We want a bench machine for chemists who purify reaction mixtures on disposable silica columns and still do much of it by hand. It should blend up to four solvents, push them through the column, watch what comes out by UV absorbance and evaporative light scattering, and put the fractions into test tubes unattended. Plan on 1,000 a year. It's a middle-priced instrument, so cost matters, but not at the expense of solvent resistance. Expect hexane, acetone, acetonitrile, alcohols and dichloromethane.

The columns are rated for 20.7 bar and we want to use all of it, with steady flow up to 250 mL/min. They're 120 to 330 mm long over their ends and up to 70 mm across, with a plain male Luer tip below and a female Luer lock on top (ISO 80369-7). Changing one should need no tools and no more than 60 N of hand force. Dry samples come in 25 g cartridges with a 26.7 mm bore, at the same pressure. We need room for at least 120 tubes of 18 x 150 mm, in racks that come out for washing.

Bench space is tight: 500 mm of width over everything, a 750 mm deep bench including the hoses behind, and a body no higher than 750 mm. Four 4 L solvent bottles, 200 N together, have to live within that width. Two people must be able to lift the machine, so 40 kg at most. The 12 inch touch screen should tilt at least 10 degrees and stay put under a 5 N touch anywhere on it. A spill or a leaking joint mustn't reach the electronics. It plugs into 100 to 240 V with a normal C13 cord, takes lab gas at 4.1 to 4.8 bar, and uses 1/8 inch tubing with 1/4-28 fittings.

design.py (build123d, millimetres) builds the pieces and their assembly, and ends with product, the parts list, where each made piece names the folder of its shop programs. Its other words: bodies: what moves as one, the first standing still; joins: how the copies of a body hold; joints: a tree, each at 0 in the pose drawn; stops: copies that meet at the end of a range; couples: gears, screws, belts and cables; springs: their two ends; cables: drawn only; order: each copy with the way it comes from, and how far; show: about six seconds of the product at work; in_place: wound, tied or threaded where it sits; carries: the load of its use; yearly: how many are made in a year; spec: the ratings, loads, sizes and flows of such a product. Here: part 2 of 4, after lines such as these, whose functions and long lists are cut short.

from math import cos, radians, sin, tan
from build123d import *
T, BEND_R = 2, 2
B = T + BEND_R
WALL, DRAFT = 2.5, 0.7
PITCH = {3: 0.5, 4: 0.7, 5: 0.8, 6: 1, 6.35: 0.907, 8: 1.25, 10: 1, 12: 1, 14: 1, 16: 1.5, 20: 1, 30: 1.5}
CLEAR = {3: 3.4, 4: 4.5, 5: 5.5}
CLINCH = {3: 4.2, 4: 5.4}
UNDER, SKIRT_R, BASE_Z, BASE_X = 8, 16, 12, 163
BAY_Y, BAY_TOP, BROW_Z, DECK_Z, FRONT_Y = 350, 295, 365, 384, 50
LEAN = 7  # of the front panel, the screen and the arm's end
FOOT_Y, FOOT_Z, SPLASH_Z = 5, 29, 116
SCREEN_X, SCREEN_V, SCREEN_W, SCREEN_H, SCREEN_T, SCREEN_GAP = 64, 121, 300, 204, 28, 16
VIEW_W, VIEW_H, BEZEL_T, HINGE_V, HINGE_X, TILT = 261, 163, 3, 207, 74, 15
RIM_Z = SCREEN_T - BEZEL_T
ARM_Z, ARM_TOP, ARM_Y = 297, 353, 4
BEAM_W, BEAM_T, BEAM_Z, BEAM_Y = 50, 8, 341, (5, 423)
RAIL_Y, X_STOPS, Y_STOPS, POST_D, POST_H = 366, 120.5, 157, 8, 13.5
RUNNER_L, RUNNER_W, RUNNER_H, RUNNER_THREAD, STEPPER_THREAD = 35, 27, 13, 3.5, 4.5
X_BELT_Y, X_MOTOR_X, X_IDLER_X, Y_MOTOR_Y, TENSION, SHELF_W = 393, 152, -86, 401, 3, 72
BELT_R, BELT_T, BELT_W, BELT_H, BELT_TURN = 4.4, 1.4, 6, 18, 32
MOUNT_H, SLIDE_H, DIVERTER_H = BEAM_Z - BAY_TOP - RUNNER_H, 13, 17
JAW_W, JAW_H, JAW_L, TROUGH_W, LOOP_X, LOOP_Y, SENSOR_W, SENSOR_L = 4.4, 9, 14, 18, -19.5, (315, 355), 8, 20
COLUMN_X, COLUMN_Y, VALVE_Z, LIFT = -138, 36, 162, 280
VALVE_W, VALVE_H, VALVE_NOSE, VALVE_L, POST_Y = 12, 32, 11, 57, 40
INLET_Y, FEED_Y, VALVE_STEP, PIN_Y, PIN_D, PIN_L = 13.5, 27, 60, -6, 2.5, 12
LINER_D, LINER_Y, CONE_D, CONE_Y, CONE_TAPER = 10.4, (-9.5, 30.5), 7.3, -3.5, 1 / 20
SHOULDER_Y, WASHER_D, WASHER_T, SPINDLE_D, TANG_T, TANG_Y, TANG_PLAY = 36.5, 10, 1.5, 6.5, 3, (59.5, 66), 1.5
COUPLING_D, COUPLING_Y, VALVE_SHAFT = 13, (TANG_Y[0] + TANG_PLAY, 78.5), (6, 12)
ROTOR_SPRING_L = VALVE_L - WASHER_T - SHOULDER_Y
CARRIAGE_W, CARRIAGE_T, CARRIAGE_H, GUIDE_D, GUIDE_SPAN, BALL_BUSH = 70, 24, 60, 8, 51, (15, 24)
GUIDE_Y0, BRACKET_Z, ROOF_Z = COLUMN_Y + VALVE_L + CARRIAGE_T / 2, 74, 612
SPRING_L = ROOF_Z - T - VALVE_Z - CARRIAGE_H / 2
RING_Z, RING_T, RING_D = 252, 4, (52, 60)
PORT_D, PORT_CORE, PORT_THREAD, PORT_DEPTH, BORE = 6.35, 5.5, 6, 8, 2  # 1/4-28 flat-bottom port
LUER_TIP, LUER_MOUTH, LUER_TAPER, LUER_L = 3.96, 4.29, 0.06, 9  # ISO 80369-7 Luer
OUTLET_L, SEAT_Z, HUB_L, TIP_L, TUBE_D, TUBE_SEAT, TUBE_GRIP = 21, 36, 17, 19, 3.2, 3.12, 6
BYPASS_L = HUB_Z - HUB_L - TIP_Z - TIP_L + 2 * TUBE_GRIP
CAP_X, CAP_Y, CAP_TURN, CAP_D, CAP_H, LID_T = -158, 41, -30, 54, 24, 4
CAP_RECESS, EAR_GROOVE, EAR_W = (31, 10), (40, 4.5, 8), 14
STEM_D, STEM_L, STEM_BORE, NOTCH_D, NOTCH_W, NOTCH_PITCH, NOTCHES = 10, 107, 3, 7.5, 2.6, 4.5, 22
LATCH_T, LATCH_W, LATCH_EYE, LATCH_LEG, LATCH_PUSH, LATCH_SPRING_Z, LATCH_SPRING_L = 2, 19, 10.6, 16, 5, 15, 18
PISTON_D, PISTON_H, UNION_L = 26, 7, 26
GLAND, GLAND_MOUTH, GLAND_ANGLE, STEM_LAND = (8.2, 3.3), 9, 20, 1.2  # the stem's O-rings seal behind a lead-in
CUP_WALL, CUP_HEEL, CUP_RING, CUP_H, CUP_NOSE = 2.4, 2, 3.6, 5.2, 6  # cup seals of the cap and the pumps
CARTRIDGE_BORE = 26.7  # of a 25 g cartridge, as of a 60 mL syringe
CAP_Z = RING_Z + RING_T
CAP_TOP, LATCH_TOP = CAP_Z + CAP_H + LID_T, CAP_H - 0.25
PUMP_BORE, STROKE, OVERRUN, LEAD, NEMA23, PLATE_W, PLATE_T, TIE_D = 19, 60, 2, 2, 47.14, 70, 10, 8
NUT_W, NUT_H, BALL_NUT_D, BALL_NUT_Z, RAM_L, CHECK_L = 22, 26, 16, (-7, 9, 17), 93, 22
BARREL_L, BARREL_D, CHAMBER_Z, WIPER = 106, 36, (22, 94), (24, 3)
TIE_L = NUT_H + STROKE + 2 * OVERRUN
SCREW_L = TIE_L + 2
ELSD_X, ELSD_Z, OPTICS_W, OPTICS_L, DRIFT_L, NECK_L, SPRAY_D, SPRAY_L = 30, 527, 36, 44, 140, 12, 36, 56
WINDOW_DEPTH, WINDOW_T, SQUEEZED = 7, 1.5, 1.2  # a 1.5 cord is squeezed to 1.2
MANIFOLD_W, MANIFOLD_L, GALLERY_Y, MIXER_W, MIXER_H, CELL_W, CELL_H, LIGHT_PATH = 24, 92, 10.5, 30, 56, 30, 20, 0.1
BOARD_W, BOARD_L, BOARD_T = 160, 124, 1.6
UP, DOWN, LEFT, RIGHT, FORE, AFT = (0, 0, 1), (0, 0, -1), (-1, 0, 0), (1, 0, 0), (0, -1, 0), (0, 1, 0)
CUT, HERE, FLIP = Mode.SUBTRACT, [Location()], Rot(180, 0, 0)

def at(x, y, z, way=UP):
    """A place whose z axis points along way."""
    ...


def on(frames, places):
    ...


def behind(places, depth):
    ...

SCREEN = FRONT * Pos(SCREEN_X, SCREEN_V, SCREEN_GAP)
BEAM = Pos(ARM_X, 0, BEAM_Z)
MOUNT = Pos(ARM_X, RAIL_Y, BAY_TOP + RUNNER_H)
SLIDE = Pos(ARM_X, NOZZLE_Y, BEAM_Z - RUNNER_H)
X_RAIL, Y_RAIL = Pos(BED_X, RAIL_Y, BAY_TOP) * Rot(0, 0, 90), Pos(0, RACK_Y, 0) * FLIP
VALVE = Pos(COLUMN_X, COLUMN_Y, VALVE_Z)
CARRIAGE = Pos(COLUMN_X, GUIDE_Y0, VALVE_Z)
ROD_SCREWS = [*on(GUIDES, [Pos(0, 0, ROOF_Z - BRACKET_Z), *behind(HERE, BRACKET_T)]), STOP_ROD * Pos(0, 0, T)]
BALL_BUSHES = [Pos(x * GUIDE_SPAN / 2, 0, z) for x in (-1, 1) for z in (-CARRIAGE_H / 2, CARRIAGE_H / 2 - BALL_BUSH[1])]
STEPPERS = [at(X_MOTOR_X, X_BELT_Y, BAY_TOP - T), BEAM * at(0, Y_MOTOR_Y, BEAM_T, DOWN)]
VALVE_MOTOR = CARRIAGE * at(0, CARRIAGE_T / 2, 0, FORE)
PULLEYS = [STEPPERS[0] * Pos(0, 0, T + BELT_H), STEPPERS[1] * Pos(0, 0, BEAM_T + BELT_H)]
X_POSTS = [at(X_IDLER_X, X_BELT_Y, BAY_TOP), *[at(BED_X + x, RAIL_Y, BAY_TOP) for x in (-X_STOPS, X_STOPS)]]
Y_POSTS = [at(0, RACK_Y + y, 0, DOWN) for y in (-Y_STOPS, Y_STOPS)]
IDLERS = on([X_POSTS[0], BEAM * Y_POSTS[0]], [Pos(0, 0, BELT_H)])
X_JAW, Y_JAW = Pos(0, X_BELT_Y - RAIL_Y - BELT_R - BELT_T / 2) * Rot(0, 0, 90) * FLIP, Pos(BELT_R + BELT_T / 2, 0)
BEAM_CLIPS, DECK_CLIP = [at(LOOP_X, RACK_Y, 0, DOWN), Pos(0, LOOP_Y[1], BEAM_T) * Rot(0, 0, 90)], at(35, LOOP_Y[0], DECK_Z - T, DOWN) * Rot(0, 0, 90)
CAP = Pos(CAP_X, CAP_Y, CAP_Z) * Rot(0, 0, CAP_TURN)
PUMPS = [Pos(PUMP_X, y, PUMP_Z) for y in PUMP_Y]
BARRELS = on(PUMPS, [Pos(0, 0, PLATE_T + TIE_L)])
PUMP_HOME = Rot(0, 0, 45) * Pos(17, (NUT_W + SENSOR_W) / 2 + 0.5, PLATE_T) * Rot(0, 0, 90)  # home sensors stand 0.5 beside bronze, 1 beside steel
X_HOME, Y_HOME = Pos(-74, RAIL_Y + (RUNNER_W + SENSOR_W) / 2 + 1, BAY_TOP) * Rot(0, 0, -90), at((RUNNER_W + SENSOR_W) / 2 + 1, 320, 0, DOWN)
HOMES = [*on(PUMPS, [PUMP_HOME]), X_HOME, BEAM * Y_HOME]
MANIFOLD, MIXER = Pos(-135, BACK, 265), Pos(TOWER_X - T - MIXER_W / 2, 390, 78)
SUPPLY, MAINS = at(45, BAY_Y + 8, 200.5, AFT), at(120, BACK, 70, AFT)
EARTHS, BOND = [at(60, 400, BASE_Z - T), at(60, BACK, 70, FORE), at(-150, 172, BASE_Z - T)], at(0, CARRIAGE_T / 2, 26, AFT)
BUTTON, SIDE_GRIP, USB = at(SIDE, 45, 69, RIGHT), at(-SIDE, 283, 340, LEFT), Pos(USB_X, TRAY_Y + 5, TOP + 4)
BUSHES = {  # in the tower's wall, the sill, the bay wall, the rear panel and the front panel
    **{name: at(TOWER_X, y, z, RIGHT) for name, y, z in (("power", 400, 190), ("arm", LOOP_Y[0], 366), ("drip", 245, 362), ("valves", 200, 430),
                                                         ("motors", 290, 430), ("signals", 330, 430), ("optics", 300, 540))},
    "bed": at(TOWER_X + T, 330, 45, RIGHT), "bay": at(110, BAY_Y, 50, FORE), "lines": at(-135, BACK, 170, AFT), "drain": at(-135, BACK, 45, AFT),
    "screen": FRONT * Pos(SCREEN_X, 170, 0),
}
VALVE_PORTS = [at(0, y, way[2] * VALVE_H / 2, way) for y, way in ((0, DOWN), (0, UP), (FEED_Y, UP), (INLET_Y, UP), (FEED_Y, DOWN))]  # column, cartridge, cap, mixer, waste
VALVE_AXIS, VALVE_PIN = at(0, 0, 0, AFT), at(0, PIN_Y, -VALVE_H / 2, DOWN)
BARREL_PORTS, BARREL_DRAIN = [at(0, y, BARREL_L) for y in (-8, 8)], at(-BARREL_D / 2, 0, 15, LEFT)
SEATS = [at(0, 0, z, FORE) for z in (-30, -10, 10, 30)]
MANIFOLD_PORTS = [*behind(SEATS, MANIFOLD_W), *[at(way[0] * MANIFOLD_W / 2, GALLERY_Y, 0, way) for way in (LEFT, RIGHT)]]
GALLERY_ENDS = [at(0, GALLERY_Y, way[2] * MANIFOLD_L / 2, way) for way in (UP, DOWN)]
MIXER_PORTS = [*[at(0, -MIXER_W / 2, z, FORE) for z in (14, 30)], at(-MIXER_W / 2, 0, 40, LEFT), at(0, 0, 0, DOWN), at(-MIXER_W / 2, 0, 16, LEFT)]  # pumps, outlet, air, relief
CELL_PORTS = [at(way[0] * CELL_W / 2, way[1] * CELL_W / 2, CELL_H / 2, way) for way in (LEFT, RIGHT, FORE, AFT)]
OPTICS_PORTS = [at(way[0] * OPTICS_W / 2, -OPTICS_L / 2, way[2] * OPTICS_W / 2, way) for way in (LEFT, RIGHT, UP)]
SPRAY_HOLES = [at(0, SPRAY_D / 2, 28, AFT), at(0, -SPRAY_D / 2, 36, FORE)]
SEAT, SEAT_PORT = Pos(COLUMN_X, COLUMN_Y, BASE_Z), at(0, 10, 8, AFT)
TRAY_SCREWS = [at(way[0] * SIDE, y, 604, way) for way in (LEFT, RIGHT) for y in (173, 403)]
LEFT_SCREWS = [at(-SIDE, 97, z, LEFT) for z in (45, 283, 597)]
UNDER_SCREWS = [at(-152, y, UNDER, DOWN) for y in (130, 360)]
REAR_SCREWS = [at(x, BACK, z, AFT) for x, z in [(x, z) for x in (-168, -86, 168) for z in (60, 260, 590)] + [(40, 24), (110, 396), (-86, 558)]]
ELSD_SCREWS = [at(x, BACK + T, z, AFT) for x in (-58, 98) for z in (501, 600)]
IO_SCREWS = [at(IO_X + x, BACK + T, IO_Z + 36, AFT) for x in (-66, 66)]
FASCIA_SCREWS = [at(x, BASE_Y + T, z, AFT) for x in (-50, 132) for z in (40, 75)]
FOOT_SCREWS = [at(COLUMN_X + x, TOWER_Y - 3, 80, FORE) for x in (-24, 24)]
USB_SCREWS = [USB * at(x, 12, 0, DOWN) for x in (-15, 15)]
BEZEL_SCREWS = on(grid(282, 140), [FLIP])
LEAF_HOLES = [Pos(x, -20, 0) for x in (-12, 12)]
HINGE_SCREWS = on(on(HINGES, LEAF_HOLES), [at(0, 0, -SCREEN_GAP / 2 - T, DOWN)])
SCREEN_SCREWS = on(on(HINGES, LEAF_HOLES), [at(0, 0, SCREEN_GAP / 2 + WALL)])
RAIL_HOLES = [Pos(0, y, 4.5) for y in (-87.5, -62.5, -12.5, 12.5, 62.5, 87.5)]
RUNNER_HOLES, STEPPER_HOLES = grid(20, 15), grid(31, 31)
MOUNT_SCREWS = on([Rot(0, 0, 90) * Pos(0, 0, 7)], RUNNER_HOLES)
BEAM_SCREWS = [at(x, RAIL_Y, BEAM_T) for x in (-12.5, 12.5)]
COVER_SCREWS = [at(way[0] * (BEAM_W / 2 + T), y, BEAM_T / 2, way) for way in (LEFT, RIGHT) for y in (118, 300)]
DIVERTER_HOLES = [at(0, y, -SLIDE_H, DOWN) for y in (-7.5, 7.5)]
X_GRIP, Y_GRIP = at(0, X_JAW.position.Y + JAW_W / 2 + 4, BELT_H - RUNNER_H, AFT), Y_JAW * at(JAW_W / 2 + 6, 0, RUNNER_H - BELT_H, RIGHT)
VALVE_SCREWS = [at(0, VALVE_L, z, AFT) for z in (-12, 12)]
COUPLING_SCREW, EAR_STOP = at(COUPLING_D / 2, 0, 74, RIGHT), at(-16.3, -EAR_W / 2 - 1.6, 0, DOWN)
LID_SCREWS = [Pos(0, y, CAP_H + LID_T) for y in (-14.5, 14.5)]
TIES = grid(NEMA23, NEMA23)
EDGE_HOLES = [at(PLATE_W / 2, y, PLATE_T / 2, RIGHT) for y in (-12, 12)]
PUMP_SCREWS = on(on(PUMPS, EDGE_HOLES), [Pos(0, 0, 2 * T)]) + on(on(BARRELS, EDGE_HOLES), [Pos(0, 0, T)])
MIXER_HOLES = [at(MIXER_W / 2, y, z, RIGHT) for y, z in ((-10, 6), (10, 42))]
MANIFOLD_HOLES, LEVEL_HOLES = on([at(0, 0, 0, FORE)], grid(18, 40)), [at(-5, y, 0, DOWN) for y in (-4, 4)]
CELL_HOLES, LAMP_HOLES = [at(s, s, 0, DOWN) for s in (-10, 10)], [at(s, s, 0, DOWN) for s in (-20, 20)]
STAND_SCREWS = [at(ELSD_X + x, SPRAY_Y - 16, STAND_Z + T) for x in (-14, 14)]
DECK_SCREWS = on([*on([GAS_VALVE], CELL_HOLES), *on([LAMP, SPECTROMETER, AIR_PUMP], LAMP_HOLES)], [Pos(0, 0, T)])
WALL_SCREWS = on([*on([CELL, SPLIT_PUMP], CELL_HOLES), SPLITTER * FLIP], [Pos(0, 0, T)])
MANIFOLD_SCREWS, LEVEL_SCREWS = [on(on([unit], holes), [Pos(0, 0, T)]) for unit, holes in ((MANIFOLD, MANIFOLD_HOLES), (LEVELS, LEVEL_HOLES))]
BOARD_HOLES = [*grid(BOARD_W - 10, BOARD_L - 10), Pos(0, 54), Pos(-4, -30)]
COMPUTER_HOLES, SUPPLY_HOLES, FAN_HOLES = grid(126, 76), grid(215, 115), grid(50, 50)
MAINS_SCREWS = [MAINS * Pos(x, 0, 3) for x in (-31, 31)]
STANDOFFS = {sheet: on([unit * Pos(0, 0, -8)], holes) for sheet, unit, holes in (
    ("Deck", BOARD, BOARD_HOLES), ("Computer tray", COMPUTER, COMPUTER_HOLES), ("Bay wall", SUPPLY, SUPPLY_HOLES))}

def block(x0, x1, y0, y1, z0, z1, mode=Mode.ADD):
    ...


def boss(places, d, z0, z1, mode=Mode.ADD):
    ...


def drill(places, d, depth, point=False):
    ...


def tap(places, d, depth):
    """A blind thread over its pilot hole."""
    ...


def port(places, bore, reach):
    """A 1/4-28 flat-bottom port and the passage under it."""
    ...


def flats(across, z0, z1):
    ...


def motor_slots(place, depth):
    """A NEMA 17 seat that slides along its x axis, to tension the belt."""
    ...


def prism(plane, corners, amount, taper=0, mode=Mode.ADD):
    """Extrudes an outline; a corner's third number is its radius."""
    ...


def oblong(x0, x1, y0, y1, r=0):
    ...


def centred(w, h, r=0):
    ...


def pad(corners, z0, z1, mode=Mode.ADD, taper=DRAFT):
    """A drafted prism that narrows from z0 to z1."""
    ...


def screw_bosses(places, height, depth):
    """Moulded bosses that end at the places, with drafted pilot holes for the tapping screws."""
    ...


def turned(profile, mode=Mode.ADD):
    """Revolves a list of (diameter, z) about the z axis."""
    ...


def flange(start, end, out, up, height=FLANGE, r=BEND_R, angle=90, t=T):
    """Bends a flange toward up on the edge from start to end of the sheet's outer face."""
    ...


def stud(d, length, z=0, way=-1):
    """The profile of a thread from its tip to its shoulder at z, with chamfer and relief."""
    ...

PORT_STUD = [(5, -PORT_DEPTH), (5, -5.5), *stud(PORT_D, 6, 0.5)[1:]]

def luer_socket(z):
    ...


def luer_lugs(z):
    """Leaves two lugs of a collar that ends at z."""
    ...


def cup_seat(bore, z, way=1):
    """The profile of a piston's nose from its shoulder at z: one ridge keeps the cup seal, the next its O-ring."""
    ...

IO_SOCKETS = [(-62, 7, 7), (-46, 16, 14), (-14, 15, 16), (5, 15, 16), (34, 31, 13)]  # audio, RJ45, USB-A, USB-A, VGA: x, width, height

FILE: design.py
def make_screen_case():
    with BuildPart() as part:
        pad(centred(SCREEN_W, SCREEN_H, 15), RIM_Z, 0)
        fillet(part.faces().sort_by(Axis.Z)[0].edges(), 4)
        pad(centred(SCREEN_W - 2 * WALL, SCREEN_H - 2 * WALL, 15 - WALL), RIM_Z, WALL, CUT)
        fillet(part.faces().filter_by(Plane.XY).sort_by(Axis.Z)[1].edges(), 4 - WALL)
        drill(BEZEL_SCREWS, 4, WALL)
        drill(on([SCREEN.inverse()], SCREEN_SCREWS), CLEAR[4], WALL)
        boss([SCREEN.inverse() * BUSHES["screen"]], 16, 0, SCREEN_GAP + WALL, CUT)
    return part.part


def make_bezel():
    with BuildPart() as part:
        prism(Plane.XY.offset(RIM_Z), centred(SCREEN_W, SCREEN_H, 15), BEZEL_T)
        fillet(part.faces().sort_by(Axis.Z)[-1].edges(), 2)
        prism(Plane.XY.offset(RIM_Z), centred(VIEW_W, VIEW_H, 1), BEZEL_T, mode=CUT)
        screw_bosses(on(BEZEL_SCREWS, [Pos(0, 0, -WALL)]), RIM_Z - WALL, RIM_Z - WALL)
    return part.part


ARM_END_H = (ARM_TOP - ARM_Z) / cos(radians(LEAN))


def make_arm_cap():
    with BuildPart() as part:
        w = BEAM_W + 2 * T
        prism(Plane.XY, oblong(-w / 2, w / 2, -ARM_END_H, 0, B), 3)
        fillet(part.faces().sort_by(Axis.Z)[-1].edges(), 1.5)
        pad(oblong(2.5 - w / 2, w / 2 - 2.5, 2.5 - ARM_END_H, -2.5, 2), 3, 2.6, CUT)
        for x in (-1, 1):  # tongues inside the cover
            block(x * (BEAM_W / 2 - 0.1), x * (BEAM_W / 2 - 2), -16, 4 - ARM_END_H, -3, 0)
    return part.part


# Fraction collector
def make_arm_cover():
    with BuildPart() as part:
        x, top = BEAM_W / 2 + T - B, ARM_TOP - BEAM_Z
        height, nose = ARM_TOP - ARM_Z, ARM_Y
        block(-x, x, nose, BAY_Y - 2, top - T, top)
        for way, drop in ((RIGHT, height), (LEFT, height - B)):
            tip = (nose - drop * tan(radians(LEAN)), top - drop)
            flange((way[0] * x, nose, top), (way[0] * x, BAY_Y - 2, top), way, DOWN, drop)
            prism(Plane.YZ.offset(way[0] * BEAM_W / 2), [(nose, top - B), (nose, top - drop), tip], way[0] * T)
        flange((-x - B, *tip), (-x - B, BAY_Y - 2, tip[1]), DOWN, RIGHT, TROUGH_W)  # the nozzle's lines roll in this trough
        drill(COVER_SCREWS, CLEAR[3], T)
    return part.part


def make_arm_beam():
    with BuildPart() as part:
        block(-BEAM_W / 2, BEAM_W / 2, *BEAM_Y, 0, BEAM_T)
        motor_slots(Pos(0, Y_MOTOR_Y) * Rot(0, 0, 90), BEAM_T)
        drill(on([Y_RAIL], RAIL_HOLES), 3, 4.5 + BEAM_T)
        drill(Y_POSTS, 4, BEAM_T)
        drill([Y_HOME], 3, BEAM_T)
        drill(BEAM_CLIPS, CLEAR[4], BEAM_T)
        drill(BEAM_SCREWS, CLEAR[4], BEAM_T)
        tap(on(COVER_SCREWS, [Pos(0, 0, -T)]), 3, 8)
    return part.part


def make_arm_mount():
    with BuildPart() as part:
        jaw, tail, floor = X_JAW.position.Y - JAW_W / 2, X_GRIP.position.Y, JAW_H + 2
        prism(Plane.XY, [(-17, -RUNNER_W / 2 - 1), (17, -RUNNER_W / 2 - 1), (17, 15), (7, 15, 6.5), (7, tail), (-7, tail), (-7, 15, 6.5), (-17, 15)], MOUNT_H)
        block(-8, 8, -20, 15, floor, MOUNT_H, CUT)
        block(-20, 20, 15, tail, floor, MOUNT_H, CUT)
        block(-20, 20, jaw, jaw + JAW_W + 0.1, 0, JAW_H, CUT)
        boss(MOUNT_SCREWS, 6, 0, MOUNT_H, CUT)
        drill(MOUNT_SCREWS, CLEAR[3], 7)
        tap([at(screw.position.X, 0, MOUNT_H) for screw in BEAM_SCREWS], 4, 10)
        drill([X_GRIP], 3, 5)
    return part.part


def make_nozzle_slide():
    with BuildPart() as part:
        block(-RUNNER_W / 2, RUNNER_W / 2, -12, 12, -SLIDE_H, 0)
        jaw = Y_JAW.position.X - JAW_W / 2
        block(jaw, jaw + JAW_W + 0.1, -12, 12, -JAW_H, 0, CUT)
        block(0.8 - BELT_R, -2.2 - BELT_R, -12, 12, -JAW_H, 0, CUT)
        drill(RUNNER_HOLES, CLEAR[3], SLIDE_H)
        tap(DIVERTER_HOLES, 3, 9.5)
        drill([Y_GRIP * Pos(0, 0, 1)], 3, 8)
    return part.part


def make_post():
    with BuildPart() as part:
        boss(HERE, POST_D, 0, POST_H)
        boss(HERE, 4.2, 0, POST_H, CUT)
    return part.part


def make_nozzle():
    with BuildPart() as part:
        turned([*PORT_STUD, (8, 0.5), (8, 5), (4, 8), (3, 18)])
        boss(HERE, BORE, -PORT_DEPTH, 18, CUT)
    return part.part


# Column clamp and injection valve
def make_stop_rod():  # it ends the lift before the springs close up
    with BuildPart() as part:
        boss(HERE, GUIDE_D, LIFT - SPRING_L, 0)
        tap(HERE, 5, 10)
    return part.part


def make_carriage():  # steel, for its weight on the column
    with BuildPart() as part:
        Box(CARRIAGE_W, CARRIAGE_T, CARRIAGE_H)
        boss(BALL_BUSHES[::2], BALL_BUSH[0], 0, CARRIAGE_H, CUT)
        rear = at(0, CARRIAGE_T / 2, 0, AFT)
        drill([rear], SPINDLE_D + 1.5, CARRIAGE_T)
        drill([rear], COUPLING_D + 1, VALVE_L + CARRIAGE_T - TANG_Y[0])
        drill([rear], 22.5, 2.5)
        for holes, d, counterbore, depth in ((on([Pos(0, CARRIAGE_T / 2 - VALVE_L, 0)], VALVE_SCREWS), 4, 7.5, 12), (on(behind([rear], CARRIAGE_T), STEPPER_HOLES), 3, 6, 3)):
            drill(holes, CLEAR[d], CARRIAGE_T)
            drill(holes, counterbore, depth)
        tap([BOND], 4, 8.5)
    return part.part


def make_valve_body():
    with BuildPart() as part:
        block(-VALVE_W / 2, VALVE_W / 2, -VALVE_NOSE, VALVE_L, -VALVE_H / 2, VALVE_H / 2)
        rear, depth = [at(0, VALVE_L, 0, AFT)], VALVE_L - LINER_Y[0]
        drill(rear, LINER_D, depth - 0.5)
        drill(rear, LINER_D - 0.2, depth)
        port(VALVE_PORTS, BORE, VALVE_H / 2)
        drill([VALVE_PIN], PIN_D, VALVE_H / 2)
        drill([at(0, LINER_Y[1] + 3.5, -VALVE_H / 2, DOWN)], BORE, VALVE_H / 2)  # weep hole
        tap(VALVE_SCREWS, 4, 9.5)
        tap([at(0, POST_Y, VALVE_H / 2)], 5, 7)
    return part.part


def cone(y):
    return CONE_D + CONE_TAPER * (y - CONE_Y)


def make_valve_seat():  # a tapered liner, pressed in and then reamed to a plug gauge; a hollow pin keys it and vents its nose
    with BuildPart() as part:
        y0, y1 = LINER_Y
        turned([(LINER_D - 0.8, y0), (LINER_D + 0.06, y0 + 1), (LINER_D + 0.06, y1)])
        turned([(CONE_D + 0.4, y0), (CONE_D + 0.4, CONE_Y), (CONE_D, CONE_Y), (cone(y1), y1)], CUT)
        drill(on([VALVE_AXIS.inverse()], VALVE_PORTS), BORE, VALVE_H / 2)
        drill([VALVE_AXIS.inverse() * VALVE_PIN], PIN_D, VALVE_H / 2)
    return part.part


# At 0 the rotor joins mixer to cap and cartridge to column; one step on, mixer to column; two steps on, mixer and cap to waste.
# Each way: the angle at which it is on top, its cross hole and its groove
ROTOR_WAYS = [(0, 0, (INLET_Y, FEED_Y)), (2 * VALVE_STEP, FEED_Y, (INLET_Y, FEED_Y)), (4 * VALVE_STEP, INLET_Y, (0, INLET_Y))]


def make_valve_rotor():  # its spring wedges it in the seat at 4 MPa and follows wear
    with BuildPart() as part:
        tip = CONE_Y - 0.5
        turned([(CONE_D - 1, tip - 0.5), *[(cone(y) + 0.02, y) for y in (tip, SHOULDER_Y)], (SPINDLE_D, SHOULDER_Y), (SPINDLE_D, TANG_Y[1])])
        flats(TANG_T, *TANG_Y)
        for angle, hole, (z0, z1) in ROTOR_WAYS:
            top = Rot(0, 0, -angle)
            drill([top * at(0, -LINER_D, hole, FORE)], 1.6, 2 * LINER_D)
            with BuildSketch(top * at(0, 1.5 - cone(z0) / 2, (z0 + z1) / 2, FORE)):
                SlotCenterToCenter(z1 - z0, BORE, rotation=90)
            extrude(amount=3, mode=CUT)
    return part.part


def make_valve_coupling():  # its slot turns the rotor's tang and lets it float
    with BuildPart() as part:
        boss(HERE, COUPLING_D, *COUPLING_Y)
        block(-TANG_T / 2 - 0.1, TANG_T / 2 + 0.1, -COUPLING_D, COUPLING_D, COUPLING_Y[0], TANG_Y[1] + TANG_PLAY, CUT)
        drill([at(0, 0, COUPLING_Y[1])], VALVE_SHAFT[0], 10)
        drill([COUPLING_SCREW], 3, COUPLING_D / 2)
    return part.part


def make_rotor_spring():
    return make_sleeve(WASHER_D, WASHER_D - 3, ROTOR_SPRING_L)


def make_column_seat():  # its flange fills the hole in the foot, which lifts off over it
    with BuildPart() as part:
        lid, mouth = FOOT_Z - BASE_Z, SEAT_Z - BASE_Z
        turned([*stud(5, 8), (20, 0), (20, lid - 3), (24, lid - 3), (24, lid + 2), (6.5, lid + 2), (6.5, mouth)])
        flats(17, 0, lid - 3)
        drill([at(0, 0, mouth)], BORE, mouth - SEAT_PORT.position.Z + 1, point=True)
        luer_socket(mouth)
        port([SEAT_PORT], BORE, 10)
    return part.part


def make_bypass_hub():  # female Luer lock, ISO 80369-7
    with BuildPart() as part:
        turned([(7, -HUB_L), (9, 1 - HUB_L), (9, -7), (6.5, -7), (6.5, -1), (7.78, -1), (7.78, 0)])
        luer_lugs(0)
        drill(HERE, BORE, HUB_L)
        luer_socket(0)
        drill(behind(HERE, HUB_L), TUBE_SEAT, TUBE_GRIP)
    return part.part


def make_bypass_tip():
    with BuildPart() as part:
        turned([(LUER_TIP, 0), (LUER_TIP + LUER_TAPER * LUER_L, LUER_L), (8, LUER_L), (8, TIP_L)])
        boss(HERE, BORE, 0, TIP_L, CUT)
        drill([at(0, 0, TIP_L)], TUBE_SEAT, TUBE_GRIP)
    return part.part


def make_sleeve(outer, inner, length):
    with BuildPart() as part:
        boss(HERE, outer, 0, length)
        boss(HERE, inner, 0, length, CUT)
    return part.part


def make_bypass_tube():
    with BuildPart() as part:
        barb = [(TUBE_D - 0.4, 0), (TUBE_D, 1.5), (TUBE_D, 2), (TUBE_D - 0.3, 2), (TUBE_D - 0.3, 3), (TUBE_D, 3)]
        turned([*barb, *[(d, BYPASS_L - z) for d, z in reversed(barb)]])
        boss(HERE, TUBE_D - 1, 0, BYPASS_L, CUT)
    return part.part


def make_ring_post():
    with BuildPart() as part:
        height = RING_Z - VALVE_Z - VALVE_H / 2
        turned([*stud(5, 6), (8, 0), (8, height)])
        tap([at(0, 0, height)], 4, 7.5)
    return part.part


def make_support_ring():
    with BuildPart() as part:
        with BuildSketch():
            Circle(RING_D[1] / 2)
            SlotCenterPoint((0, POST_Y / 2), (0, POST_Y), 12)
            Circle(RING_D[0] / 2, mode=CUT)
        extrude(amount=RING_T)
        drill([at(0, POST_Y, RING_T)], CLEAR[4], RING_T)
    return part.part


def make_clamp_spring():  # the two, with the clamp's weight, press 35 N on a Luer that the solvent lifts with 30
    return make_sleeve(12, 10.4, SPRING_L)


# Sample cartridge cap. The cartridge's ears turn a quarter in a groove, to a stop; one sprung latch then holds them and the plunger
def make_cap_body():  # knurled outside
    with BuildPart() as part:
        turned([(CAP_D - 2, 0), (CAP_D, 1), (CAP_D, CAP_H)])
        boss(HERE, STEM_D + 0.2, 0, CAP_H, CUT)
        boss(HERE, CAP_RECESS[0], 0, CAP_RECESS[1], CUT)
        boss(HERE, *EAR_GROOVE, CUT)
        prism(Plane.XY, centred(EAR_W, EAR_GROOVE[0] - 1.2, 3.2), EAR_GROOVE[2], mode=CUT)
        half = LATCH_W / 2 + 0.3
        block(-CAP_D, LATCH_LEG, -half, half, CAP_H - LATCH_T - 0.3, CAP_H, CUT)
        block(-CAP_D, 2.5 - CAP_D / 2, -CAP_D, CAP_D, CAP_H - 4.5, CAP_H, CUT)
        prism(Plane.XY.offset(CAP_H), oblong(LATCH_LEG - 5, LATCH_LEG + LATCH_PUSH + 1, -half - 2.4, half + 2.4, 3.2), EAR_GROOVE[1] - CAP_H, mode=CUT)
        drill([at(-CAP_D / 2, 0, LATCH_SPRING_Z, LEFT)], 5.2, LATCH_SPRING_L - LATCH_PUSH)
        drill([EAR_STOP], 3, EAR_GROOVE[1])
        tap(on(LID_SCREWS, [Pos(0, 0, -LID_T)]), 4, 7.5)
    return part.part


def make_cap_lid():
    with BuildPart() as part:
        boss(HERE, CAP_D, CAP_H, CAP_H + LID_T)
        drill([at(0, 0, CAP_H + LID_T)], STEM_D + 0.6, LID_T)
        drill(LID_SCREWS, CLEAR[4], LID_T)
    return part.part


LATCH_PAD = -CAP_D / 2 - LATCH_PUSH - LATCH_T
LATCH_SPRING = CAP * at(LATCH_PAD + LATCH_T, 0, LATCH_SPRING_Z, RIGHT)


def make_latch():  # its keyhole takes the stem's notch on three sides, its forked leg the cartridge's ear
    with BuildPart() as part:
        x0, x1, half = LATCH_PAD + 2 * LATCH_T, LATCH_LEG - 2 * LATCH_T, LATCH_W / 2
        block(x0, x1, -half, half, LATCH_TOP - LATCH_T, LATCH_TOP)
        for x, way, height in ((x0, LEFT, 16), (x1, RIGHT, LATCH_TOP - EAR_GROOVE[1] - 0.5)):
            flange((x, -half, LATCH_TOP), (x, half, LATCH_TOP), way, DOWN, height, LATCH_T, t=LATCH_T)
        block(x1, LATCH_LEG, -EAR_W / 2 - 0.2, EAR_W / 2 + 0.2, 0, CAP_RECESS[1] + 0.2, CUT)
        with BuildSketch(Pos(-LATCH_PUSH, 0, LATCH_TOP)):
            Circle(LATCH_EYE / 2)
            SlotCenterPoint((LATCH_PUSH / 2, 0), (LATCH_PUSH - 0.1, 0), NOTCH_D + 0.2)
        extrude(amount=-LATCH_T, mode=CUT)
    return part.part


def make_latch_spring():
    return make_sleeve(4.8, 3.8, LATCH_SPRING_L)


def make_plunger_stem():  # ring notches for the latch, and an O-ring between each thread and a land; z = 0 is the top of the cap
    with BuildPart() as part:
        first = LATCH_TOP - LATCH_T / 2 - CAP_H - LID_T
        notches = [(d, first - k * NOTCH_PITCH + z * NOTCH_W / 2) for k in reversed(range(NOTCHES)) for d, z in ((STEM_D, -1), (NOTCH_D, -1), (NOTCH_D, 1), (STEM_D, 1))]
        lower = [*stud(8, 11 - STEM_LAND, -STEM_L - STEM_LAND), (8, -STEM_L - STEM_LAND), (8, -STEM_L)]
        upper = [(8, 0), (8, STEM_LAND), *stud(8, 10 - STEM_LAND, STEM_LAND, 1)[::-1]]
        turned([*lower, (STEM_D, -STEM_L), *notches, (STEM_D, 0), *upper])
        boss(HERE, STEM_BORE, -STEM_L - 11, 10, CUT)
    return part.part


HEAD_L = PISTON_H + CUP_NOSE


def gland(place):
    """The bore for one of the stem's O-rings, and its lead-in."""
    drill([place], *GLAND)
    lead = (GLAND_MOUTH - GLAND[0]) / 2 / tan(radians(GLAND_ANGLE))
    with Locations(place):
        Cone(GLAND[0] / 2, GLAND_MOUTH / 2, lead, align=(Align.CENTER, Align.CENTER, Align.MAX), mode=CUT)


def make_plunger_head():
    with BuildPart() as part:
        turned([(PISTON_D - 2, 0), (PISTON_D, -1), (PISTON_D, -PISTON_H), *cup_seat(CARTRIDGE_BORE, -PISTON_H, -1)])
        drill(HERE, 8, HEAD_L)
        gland(Location())
    return part.part


def cup_seal(bore, tight):
    """An O-ring inside the lip presses it on the bore, and so does the solvent."""
    with BuildPart() as part:
        turned([(bore - 0.4, 0), (bore + tight, 1), (bore + tight, CUP_H - 0.6), (bore - 0.4, CUP_H)])
        boss(HERE, bore - 2 * CUP_WALL - 0.05, 0, CUP_H, CUT)
        boss(HERE, bore - 1.4, CUP_HEEL, CUP_H, CUT)
    return part.part


def make_plunger_seal():
    return cup_seal(CARTRIDGE_BORE, 0.3)


def make_plunger_union():
    with BuildPart() as part:
        turned([(12, 0), (12, UNION_L - 1), (11, UNION_L)])
        port([at(0, 0, UNION_L)], BORE, UNION_L)
        tap([FLIP], 8, 12)
        gland(FLIP)
    return part.part


# Syringe pump
def pump_plate(centre, sensor=False):
    with BuildPart() as part:
        block(-PLATE_W / 2, PLATE_W / 2, -PLATE_W / 2, PLATE_W / 2, 0, PLATE_T)
        boss(HERE, centre, 0, PLATE_T, CUT)
        boss(TIES, CLEAR[5], 0, PLATE_T, CUT)
        tap(EDGE_HOLES, 4, 10)
        if sensor:
            drill([PUMP_HOME], 3, PLATE_T)
    return part.part


def make_motor_plate():
    return pump_plate(38.3, sensor=True)


def make_barrel_plate():
    return pump_plate(30)


def make_tie_rod():
    with BuildPart() as part:
        boss(HERE, TIE_D, 0, TIE_L)
        tap([at(0, 0, TIE_L), FLIP], 5, 12)
    return part.part


def make_drive_nut():  # it carries the ball nut and the piston, and runs on two tie rods, which keep it from turning
    with BuildPart() as part:
        reach = TIES[0].position.length
        prism(Plane.XY, centred(2 * reach + 16, NUT_W, 6), NUT_H)
        boss([Pos(x, 0, 0) for x in (-reach, reach)], TIE_D + 0.2, 0, NUT_H, CUT)
        boss(HERE, 14, 0, NUT_H, CUT)
        drill([FLIP], BALL_NUT_D + 0.2, BALL_NUT_Z[1])
    return part.part


SEAL_Z = RAM_L - CUP_NOSE


def make_piston():
    with BuildPart() as part:
        turned([*stud(14, 8), (PUMP_BORE - 0.1, 0), (PUMP_BORE - 0.1, SEAL_Z), *cup_seat(PUMP_BORE, SEAL_Z)])
        drill(behind(HERE, 8), 9, SCREW_L - PLATE_T - NUT_H + 9, point=True)
    return part.part


def make_piston_seal():
    return cup_seal(PUMP_BORE, 0.04)


def make_barrel(bore=PUMP_BORE):  # honed; what passes the seal stops above the wiper and leaves by the drain
    with BuildPart() as part:
        z0, z1 = CHAMBER_Z
        turned([*stud(30, PLATE_T, PLATE_T), (BARREL_D, PLATE_T), (BARREL_D, BARREL_L - 1), (BARREL_D - 2, BARREL_L)])
        turned([(WIPER[0], 0), WIPER, (PUMP_BORE + 1.5, WIPER[1] + 0.5), (PUMP_BORE + 1.5, z0 - 3), (bore, z0), (bore, z1)], CUT)
        flats(32, z1, BARREL_L)
        port(BARREL_PORTS, 2.5, BARREL_L - z1)
        drill([BARREL_DRAIN], 6, BARREL_D / 2)
    return part.part


# Fluid path and detectors
def make_manifold():  # four solenoid seats with O-ring glands on one gallery, an outlet for each pump
    with BuildPart() as part:
        block(-MANIFOLD_W / 2, MANIFOLD_W / 2, 0, MANIFOLD_W, -MANIFOLD_L / 2, MANIFOLD_L / 2)
        drill(SEATS, 14, SQUEEZED)
        drill(SEATS, 10, 8)
        drill(SEATS, 9, 13)
        drill(GALLERY_ENDS, 4, MANIFOLD_L / 2)
        port(MANIFOLD_PORTS, 2.5, MANIFOLD_W / 2)
        tap(MANIFOLD_HOLES, 3, 7.5)
    return part.part


def make_mixer():
    with BuildPart() as part:
        block(-MIXER_W / 2, MIXER_W / 2, -MIXER_W / 2, MIXER_W / 2, 0, MIXER_H)
        drill([at(0, 0, MIXER_H)], 12, 10)
        drill([at(0, 0, MIXER_H)], 11, MIXER_H - 10)
        port(MIXER_PORTS, BORE, 12)
        tap(MIXER_HOLES, 4, 7.5)
    return part.part


def make_flow_cell():  # two quartz rods slide up to a feeler in the stream's bore, and their ferrules then lock them
    with BuildPart() as part:
        block(-CELL_W / 2, CELL_W / 2, -CELL_W / 2, CELL_W / 2, 0, CELL_H)
        port(CELL_PORTS[:2], 2.8, CELL_W / 2)
        port(CELL_PORTS[2:], 1.8, CELL_W / 2)
        tap(CELL_HOLES, 3, 7.5)
    return part.part


# The threads from the spray chamber to the exhaust are sealed with PTFE tape
def make_optics_block():  # heated
    with BuildPart() as part:
        block(-OPTICS_W / 2, OPTICS_W / 2, -OPTICS_L, 0, -OPTICS_W / 2, OPTICS_W / 2)
        rear, front = [at(0, 0, 0, AFT)], [at(0, -OPTICS_L, 0, FORE)]
        drill(rear, 16 - PITCH[16], OPTICS_L)
        drill(rear, 16, 12)
        drill(front, 20, 9.5)
        drill(front, 19, 12)
        drill(OPTICS_PORTS, 12, WINDOW_DEPTH)
        drill(OPTICS_PORTS, 11, WINDOW_DEPTH + WINDOW_T + SQUEEZED)
        drill(OPTICS_PORTS, 7, OPTICS_W / 2 - 5)
    return part.part


def make_drift_tube():  # a nut on its long thread locks the spray chamber with the drain plumb
    with BuildPart() as part:
        turned([*stud(20, NECK_L + 8), (22, 0), (22, DRIFT_L), *stud(20, 8, DRIFT_L, 1)[::-1]])
        boss(HERE, 16, -NECK_L - 8, DRIFT_L + 8, CUT)
    return part.part


def make_spray_chamber():
    with BuildPart() as part:
        turned([(SPRAY_D - 2, 0), (SPRAY_D, 1), (SPRAY_D, SPRAY_L - 1), (SPRAY_D - 2, SPRAY_L)])
        boss(HERE, 12, 0, SPRAY_L, CUT)
        drill([at(0, 0, SPRAY_L)], 20, 10)
        drill([at(0, 0, SPRAY_L)], 19, SPRAY_L - 12)
        drill(SPRAY_HOLES, 6, 10)
    return part.part


def make_light_trap():
    with BuildPart() as part:
        turned([*stud(12, 5.5), (16, 0), (16, 17), (14, 18)])
        drill(behind(HERE, 5.5), 7, 19, point=True)
    return part.part

def make_exhaust_bush():
    with BuildPart() as part:
        turned([*stud(16, 11), (22, 0), (22, 13), (20, 14)])
        boss(HERE, 10, -11, 14, CUT)
        drill([at(0, 0, 14)], 12, 10)
        drill([at(0, 0, 14)], 11, 12)
    return part.part


def make_drive_board():
    with BuildPart() as part:
        prism(Plane.XY, centred(BOARD_W, BOARD_L), BOARD_T)
        boss(BOARD_HOLES, 3.2, 0, BOARD_T, CUT)
    return part.part


# Bought parts, to their outside sizes
HEADS = {"ISO4762": {3: (5.5, 3), 4: (7, 4), 5: (8.5, 5)}, "ISO7380": {3: (5.7, 1.65), 4: (7.6, 2.2), 5: (9.5, 2.75)},
         "ISO7045": {3: (5.6, 2.4), 4: (8, 3.1)}, "TAPPING": {3.5: (6.6, 2.9)}}
NUT_SIZES = {"ISO4032 M4": (4, 7, 3.2), "ISO4035 M5": (5, 8, 2.7), "ISO4035 M12x1": (12, 18, 6), "ISO4035 M16x1": (16, 24, 8), "ISO4035 M20x1": (20, 30, 10)}


def hexagon(flats, z0, z1, mode=Mode.ADD):
    with BuildSketch(Plane.XY.offset(z0)) as outline:
        RegularPolygon(flats / 2, 6, major_radius=False)
    extrude(outline.sketch, z1 - z0, mode=mode)


def make_fixing(name):
    with BuildPart() as part:
        if name in NUT_SIZES:
            d, flats, height = NUT_SIZES[name]
            hexagon(flats, 0, height)
            boss(HERE, d, 0, height, CUT)
        else:
            standard, size = name.split()
            d, length = map(float, size.lstrip("M").split("x"))
            if standard == "ISO4026":
                turned([(d - PITCH[d], -length), (d, 0.4 - length), (d, 0)])
                hexagon(d / 2, -1.5, 0, CUT)
            else:
                across, height = HEADS[standard][d]
                crown = 0.9 if standard == "ISO4762" else 0.6
                turned([(d - 0.8, -length), (d, 0.4 - length), (d, 0), (across, 0), (across, height * (2 * crown - 0.9)), (across * crown, height)])
                hexagon(0.6 * d, height / 3, height, CUT)
    return part.part


def make_round(profile, bore=0):
    with BuildPart() as part:
        turned(profile)
        if bore:
            boss(HERE, bore, profile[0][1], profile[-1][1], CUT)
    return part.part


def make_clinch_nut(d):
    across, height = {3: (6.3, 1.5), 4: (7.9, 2)}[d]
    return make_round([(CLINCH[d], -0.9), (CLINCH[d], 0), (across, 0), (across, height)], d)


def make_module(w, l, h, holes=(), bore=0):
    with BuildPart() as part:
        prism(Plane.XY, centred(w, l, 2), h)
        if holes:
            drill(holes, 3, 7)
        if bore:
            drill([at(-w / 2, 0, h - 3, LEFT)], bore, w)
            drill([at(0, -l / 2, h - 3, FORE)], bore, l / 2)
    return part.part


def make_stepper(length, shaft=5):
    with BuildPart() as part:
        prism(Plane.XY, centred(42, 42, 4), -length)
        boss(HERE, 22, 0, 2)
        boss(HERE, shaft, -5, 2, CUT)
        drill(STEPPER_HOLES, 3, STEPPER_THREAD)
    return part.part


def make_stepper_shaft(d, length):
    with BuildPart() as part:
        boss(HERE, d, -5, length)
        block(d / 2 - 0.5, d, -d, d, length / 3, length, CUT)
    return part.part


PULLEY_SCREW = at(6, 0, -8, RIGHT)


def make_pulley():
    with BuildPart() as part:
        turned([(13, -11.5), (13, -3.5), (2 * BELT_R, -3.5), (2 * BELT_R, 3.5), (13, 3.5), (13, 4.5)])
        boss(HERE, 5, -11.5, 4.5, CUT)
        boss([PULLEY_SCREW], 3, -6, 1, CUT)
    return part.part


def make_belt(span):
    with BuildPart() as part:
        with BuildSketch():
            SlotCenterPoint((span / 2, 0), (0, 0), 2 * (BELT_R + BELT_T))
            SlotCenterPoint((span / 2, 0), (0, 0), 2 * BELT_R, mode=CUT)
        extrude(amount=BELT_W / 2, both=True)
    return part.part


def make_belt_clamp():  # one jaw has the belt's teeth, which aren't drawn
    with BuildPart() as part:
        block(-JAW_W / 2, JAW_W / 2, -JAW_L / 2, JAW_L / 2, -JAW_H, 0)
        block(-BELT_T / 2, BELT_T / 2, -JAW_L / 2, JAW_L / 2, 1 - JAW_H, 0, CUT)
    return part.part


def make_line_clip():
    with BuildPart() as part:
        block(-5, 5, -3, 3, 0, 11)
        block(-4, 4, -3, 3, 1.5, 10, CUT)
        boss(HERE, CLEAR[4], -5, 0)
    return part.part


def make_home_sensor():
    with BuildPart() as part:
        block(-SENSOR_W / 2, SENSOR_W / 2, -SENSOR_L / 2, SENSOR_L / 2, 0, SENSOR_W)
        boss(HERE, CLEAR[3], 0, SENSOR_W, CUT)
    return part.part


def make_rail(length):
    with BuildPart() as part:
        block(-6, 6, -length / 2, length / 2, 0, 8)
        for x in (-6, 6):
            block(x - 1, x + 1, -length / 2, length / 2, 5, 7, CUT)
        boss(RAIL_HOLES, 6, 0, 3.5, CUT)
        drill(RAIL_HOLES, 3.5, 4.5)
    return part.part


def make_runner():
    with BuildPart() as part:
        block(-RUNNER_W / 2, RUNNER_W / 2, -RUNNER_L / 2, RUNNER_L / 2, 3, RUNNER_H)
        block(-6, 6, -RUNNER_L / 2, RUNNER_L / 2, 0, 8, CUT)
        for x in (-5.5, 5.5):
            block(x - 0.5, x + 0.5, -RUNNER_L / 2, RUNNER_L / 2, 5, 7)
        drill(on(RUNNER_HOLES, [Pos(0, 0, RUNNER_H)]), 3, RUNNER_THREAD)
    return part.part


NOZZLE_PORT = at(0, 0, -SLIDE_H - DIVERTER_H, DOWN)


def make_diverter():
    with BuildPart() as part:
        block(-7, 7, -12, 24, -SLIDE_H - DIVERTER_H, -SLIDE_H)
        boss(DIVERTER_HOLES, CLEAR[3], 0, DIVERTER_H, CUT)
        port([NOZZLE_PORT], BORE, 10)
    return part.part


def make_guide_rod():
    with BuildPart() as part:
        length = ROOF_Z - T - BRACKET_Z
        boss(HERE, GUIDE_D, 0, length)
        drill([at(0, 0, length), FLIP], 5, 10)
    return part.part


def make_pump_motor():
    with BuildPart() as part:
        prism(Plane.XY, centred(57, 57, 3), -56)
        boss(on(TIES, [Pos(0, 0, -5)]), 15, -51, 0, CUT)
        drill(TIES, 5.2, 5)
        boss(HERE, 38.1, 0, 1.6)
        boss(HERE, 8, -10, 1.6, CUT)
    return part.part


def make_o_ring(bore, cord):
    with BuildPart() as part:
        Torus((bore + cord) / 2, cord / 2)
    return part.part


FERRULE = [(5, -PORT_DEPTH), (5, -5.5), (PORT_D, -5.5)]


def make_check_valve():
    with BuildPart() as part:
        turned([*FERRULE, (PORT_D, 1)])
        hexagon(10, 1, CHECK_L)
        port([at(0, 0, CHECK_L)], BORE, CHECK_L + PORT_DEPTH)
    return part.part


def make_relief_valve():
    with BuildPart() as part:
        turned([*FERRULE, (PORT_D, 1), (12, 1), (12, 28)])
        hexagon(13, 1, 9)
        boss(HERE, BORE, -PORT_DEPTH, 0, CUT)
    return part.part


def make_inlet_valve():
    with BuildPart() as part:
        turned([(4, -13), (4, -6.5), (10, -6.5), (10, 0), (17, 0), (17, 28)])
        hexagon(12, 28, 34)
    return part.part


def make_valve_nut():
    with BuildPart() as part:
        turned([*FERRULE, (PORT_D, 3)])
        hexagon(8, 3, 10)
        boss(HERE, BORE, -PORT_DEPTH, 10, CUT)
    return part.part


def make_luer_port():  # female Luer lock, ISO 80369-7
    with BuildPart() as part:
        turned([*FERRULE, (PORT_D, 0.5), (9.5, 0.5), (9.5, 5), (6.5, 5), (6.5, 13), (7.78, 13), (7.78, 14)])
        luer_lugs(14)
        boss(HERE, BORE, -PORT_DEPTH, 14, CUT)
        luer_socket(14)
    return part.part


LOCK = (OUTLET_L - LUER_L, OUTLET_L - 2.1)


def make_luer_outlet():  # male Luer lock, ISO 80369-7
    with BuildPart() as part:
        turned([*FERRULE, (PORT_D, 0.5), (10, 0.5), (10, LOCK[1])])
        boss(HERE, 8, *LOCK, CUT)
        turned([(LUER_TIP + LUER_TAPER * LUER_L, LOCK[0]), (LUER_TIP, OUTLET_L)])
        boss(HERE, BORE, -PORT_DEPTH, OUTLET_L, CUT)
    return part.part


def make_nebuliser():
    with BuildPart() as part:
        turned([(4, -20), (7, -13), (12, -13), (12, 0), (18, 0), (18, 18), (8, 18), (8, 24)])
        boss([at(9, 0, 10, RIGHT)], 6, -2, 8)
        boss(HERE, 1, -20, 24, CUT)
    return part.part


def make_elbow():
    with BuildPart() as part:
        boss(HERE, 12, -9, 0)
        hexagon(17, 0, 8)
        with BuildLine(Plane.YZ) as run:
            FilletPolyline((0, 8), (0, 22), (42, 22), radius=10)
        with BuildSketch(Plane.XY.offset(8)):
            Circle(7)
            Circle(4.5, mode=CUT)
        sweep(path=run.line)
        boss(HERE, 9, -9, 8, CUT)
    return part.part


def make_fan():
    with BuildPart() as part:
        prism(Plane.XY, centred(60, 60, 4), 25)
        boss(HERE, 57, 0, 25, CUT)
        boss(HERE, 30, 2, 25)
        for angle in range(0, 360, 90):
            with Locations(Rot(0, 0, angle + 20) * Pos(21.5, 0, 23.5)):
                Box(16, 3, 3)
        for k in range(5):
            with Locations(Rot(0, 0, 72 * k) * Pos(20, 0, 11) * Rot(35, 0, 0)):
                Box(14, 17, 1)
        boss(FAN_HOLES, CLEAR[4], 0, 25, CUT)
    return part.part


def make_fan_guard():
    with BuildPart() as part:
        for d in (49, 38, 27, 16):
            boss(HERE, d + 1.6, 1, 2.6)
            boss(HERE, d - 1.6, 1, 2.6, CUT)
        for angle in range(45, 360, 90):
            with Locations(Rot(0, 0, angle) * Pos(19, 0, 0.8)):
                Box(28, 1.6, 1.6)
        boss(FAN_HOLES, 8, 0, 1.6)
        boss(FAN_HOLES, CLEAR[4], 0, 1.6, CUT)
    return part.part


def make_side_grip():
    with BuildPart() as part:
        prism(Plane.XY, centred(96, 38, 4), 2)
        prism(Plane.XY, centred(88, 30, 3), -18)
        prism(Plane.XY.offset(2), centred(84, 26, 2), -18, mode=CUT)
    return part.part


def make_button_body():
    with BuildPart() as part:
        turned([(16, -24), (16, 0), (21, 0), (19, 2)])
        boss(HERE, 15, -1.5, 2, CUT)
    return part.part


def make_usb_socket():
    with BuildPart() as part:
        block(-8, 8, 0, 20, 0, 7.5)
        block(-19, 19, 8, 16, 0, 2)
        block(-6.2, 6.2, 0, 9, 1.4, 6.1, CUT)
        block(-5.5, 5.5, 0.5, 9, 3.8, 5.6)
        drill([USB.inverse() * screw for screw in USB_SCREWS], 4, 2)
    return part.part


def make_leaf(way, knuckles):
    with BuildPart() as part:
        gap = way * SCREEN_GAP / 2
        block(-20, 20, -30, -8, 0, gap)
        for x0, x1 in knuckles:
            block(x0, x1, -8, 0, gap / 2, gap)
            boss([at(0, 0, 0, RIGHT)], 12, x0, x1)
        boss([at(0, 0, 0, RIGHT)], 5, -20, 20, Mode.ADD if way < 0 else CUT)
        boss(LEAF_HOLES, 4, 0, gap, CUT)
    return part.part


def make_display():
    with BuildPart() as part:
        block(-136, 136, -88, 88, RIM_Z - 8, RIM_Z)
        prism(Plane.XY.offset(RIM_Z), centred(VIEW_W - 0.6, VIEW_H - 0.6, 1), BEZEL_T - 0.4)
    return part.part


def make_computer():
    with BuildPart() as part:
        block(-70, 70, -48, 48, 0, BOARD_T)
        block(-30, 30, -30, 15, BOARD_T, 15)
        for x, w, h in IO_SOCKETS:
            block(x - w / 2 + 0.4, x + w / 2 - 0.4, 43, 53.5, 2.4, 1.6 + h)
            block(x - w / 2 + 0.4, x + w / 2 - 0.4, 43, 48, BOARD_T, 2.4)
            block(x - w / 2 + 1.4, x + w / 2 - 1.4, 46, 54, 3.4, 0.6 + h, CUT)
        boss(COMPUTER_HOLES, 3.2, 0, BOARD_T, CUT)
    return part.part


def make_supply():
    with BuildPart() as part:
        block(-112, 112, -62, 62, 0, 2)
        block(-102, 102, -57, 57, 2, 30)
        boss(SUPPLY_HOLES, CLEAR[3], 0, 2, CUT)
    return part.part


MAINS_X, MAINS_MOUTH = -9, [(-12, 8), (12, 8), (12, -3), (7, -8), (-7, -8), (-12, -3)]


def mains_pins(mode):
    for x, y, top in ((-7, 2, -5), (7, 2, -5), (0, -2, -2)):
        block(x - 1, x + 1, y - 2, y + 2, -17, top, mode)


def make_mains_plug():  # IEC 60320 C13, with its moulded strain relief
    with BuildPart() as part:
        prism(Plane.XY, MAINS_MOUTH, -17)
        prism(Plane.XY, centred(26, 20, 4), 24)
        turned([(14, 24), (9, 42)])
        mains_pins(CUT)
    return part.part


def make_mains_inlet():  # IEC 60320 C14
    with BuildPart() as part:
        prism(Plane.XY, centred(72, 34, 4), 3)
        prism(Plane.XY, centred(47, 27.5, 1), -30)
        prism(Plane(origin=(MAINS_X, 0, 3)), MAINS_MOUTH, -17, mode=CUT)
        with Locations((MAINS_X, 0, 3)):
            mains_pins(Mode.ADD)
        block(10, 20, -8, 8, 3, 6)
        drill([MAINS.inverse() * screw for screw in MAINS_SCREWS], CLEAR[3], 3)
    return part.part


# Each set of screws or nuts: its standard and its places.
# Set screws, and the threads in the pumps, the arm, the clamp and the cap, are set in locking compound
FIXINGS = {
    "Tray screw": ("ISO7380 M4x6", TRAY_SCREWS),
    "Fascia screw": ("TAPPING 3.5x13", FASCIA_SCREWS),
    "USB screw": ("TAPPING 3.5x9.5", USB_SCREWS),
    "Bezel screw": ("TAPPING 3.5x13", on([SCREEN], BEZEL_SCREWS)),
    "Left screw": ("ISO7380 M4x6", LEFT_SCREWS + UNDER_SCREWS),
    "Rear screw": ("ISO7380 M4x8", REAR_SCREWS),
    "Plate screw": ("ISO7045 M4x8", ELSD_SCREWS + IO_SCREWS),
    "Foot screw": ("ISO7380 M4x8", FOOT_SCREWS),
    "Stand screw": ("ISO7380 M4x20", STAND_SCREWS),
    "Hinge screw": ("ISO7380 M4x8", HINGE_SCREWS),
    "Screen screw": ("ISO7380 M4x8", SCREEN_SCREWS),
    "X rail screw": ("ISO4762 M3x10", on([X_RAIL], RAIL_HOLES)),
    "Y rail screw": ("ISO4762 M3x10", on([BEAM * Y_RAIL], RAIL_HOLES)),
    "X motor screw": ("ISO7380 M3x6", on([STEPPERS[0] * Pos(0, 0, T)], STEPPER_HOLES)),
    "Y motor screw": ("ISO7380 M3x12", on([STEPPERS[1] * Pos(0, 0, BEAM_T)], STEPPER_HOLES)),
    "Valve motor screw": ("ISO4762 M3x25", on([VALVE_MOTOR * Pos(0, 0, CARRIAGE_T - 3)], STEPPER_HOLES)),
    "Idler screw": ("ISO4762 M4x30", on(IDLERS, [Pos(0, 0, 4.5)])),
    "Stop screw": ("ISO4762 M4x20", on([*X_POSTS[1:], BEAM * Y_POSTS[1]], [Pos(0, 0, POST_H)])),
    "Shaft screw": ("ISO4026 M3x4", [*on(PULLEYS, [PULLEY_SCREW]), VALVE * VALVE_AXIS * COUPLING_SCREW]),
    "X belt screw": ("ISO4026 M3x4", [MOUNT * X_GRIP]),
    "Y belt screw": ("ISO4026 M3x6", [SLIDE * Y_GRIP]),
    "Sensor screw": ("ISO4762 M3x14", on(HOMES, [Pos(0, 0, SENSOR_W)])),
    "Mount screw": ("ISO4762 M3x10", on([MOUNT], MOUNT_SCREWS)),
    "Beam screw": ("ISO4762 M4x16", on([BEAM], BEAM_SCREWS)),
    "Cover screw": ("ISO7380 M3x8", on([BEAM], COVER_SCREWS)),
    "Slide screw": ("ISO4762 M3x16", on([SLIDE], behind(RUNNER_HOLES, SLIDE_H))),
    "Diverter screw": ("ISO4762 M3x25", on(on([SLIDE], DIVERTER_HOLES), [Pos(0, 0, DIVERTER_H)])),
    "Valve screw": ("ISO4762 M4x20", on(on([VALVE], VALVE_SCREWS), [Pos(0, 0, CARRIAGE_T - 12)])),
    "Rod screw": ("ISO7380 M5x10", ROD_SCREWS),
    "Bond screw": ("ISO7045 M4x8", [CARRIAGE * BOND * Pos(0, 0, 0.8)]),
    "Ring screw": ("ISO7380 M4x10", [Pos(COLUMN_X, COLUMN_Y + POST_Y, CAP_Z)]),
    "Lid screw": ("ISO7380 M4x10", on([CAP], LID_SCREWS)),
    "Ear stop": ("ISO4026 M3x8", [CAP * EAR_STOP]),
    "Motor bolt": ("ISO4762 M5x25", on(PUMPS, behind(TIES, 5))),
    "Tie bolt": ("ISO4762 M5x20", on(BARRELS, on(TIES, [Pos(0, 0, PLATE_T)]))),
    "Pump screw": ("ISO7380 M4x10", PUMP_SCREWS),
    "Mixer screw": ("ISO7380 M4x8", on(on([MIXER], MIXER_HOLES), [Pos(0, 0, T)])),
    "Deck screw": ("ISO7380 M3x8", DECK_SCREWS),
    "Wall screw": ("ISO7380 M3x8", WALL_SCREWS),
    "Manifold screw": ("ISO7380 M3x8", MANIFOLD_SCREWS),
    "Level screw": ("ISO7045 M3x8", LEVEL_SCREWS),
    "Board screw": ("ISO7045 M3x8", on(STANDOFFS["Deck"], [Pos(0, 0, 8 + BOARD_T)])),
    "Computer screw": ("ISO7045 M3x8", on(STANDOFFS["Computer tray"], [Pos(0, 0, 8 + BOARD_T)])),
    "Supply screw": ("ISO7045 M3x8", on(STANDOFFS["Bay wall"], [Pos(0, 0, 10)])),
    "Mains screw": ("ISO7045 M3x8", MAINS_SCREWS),
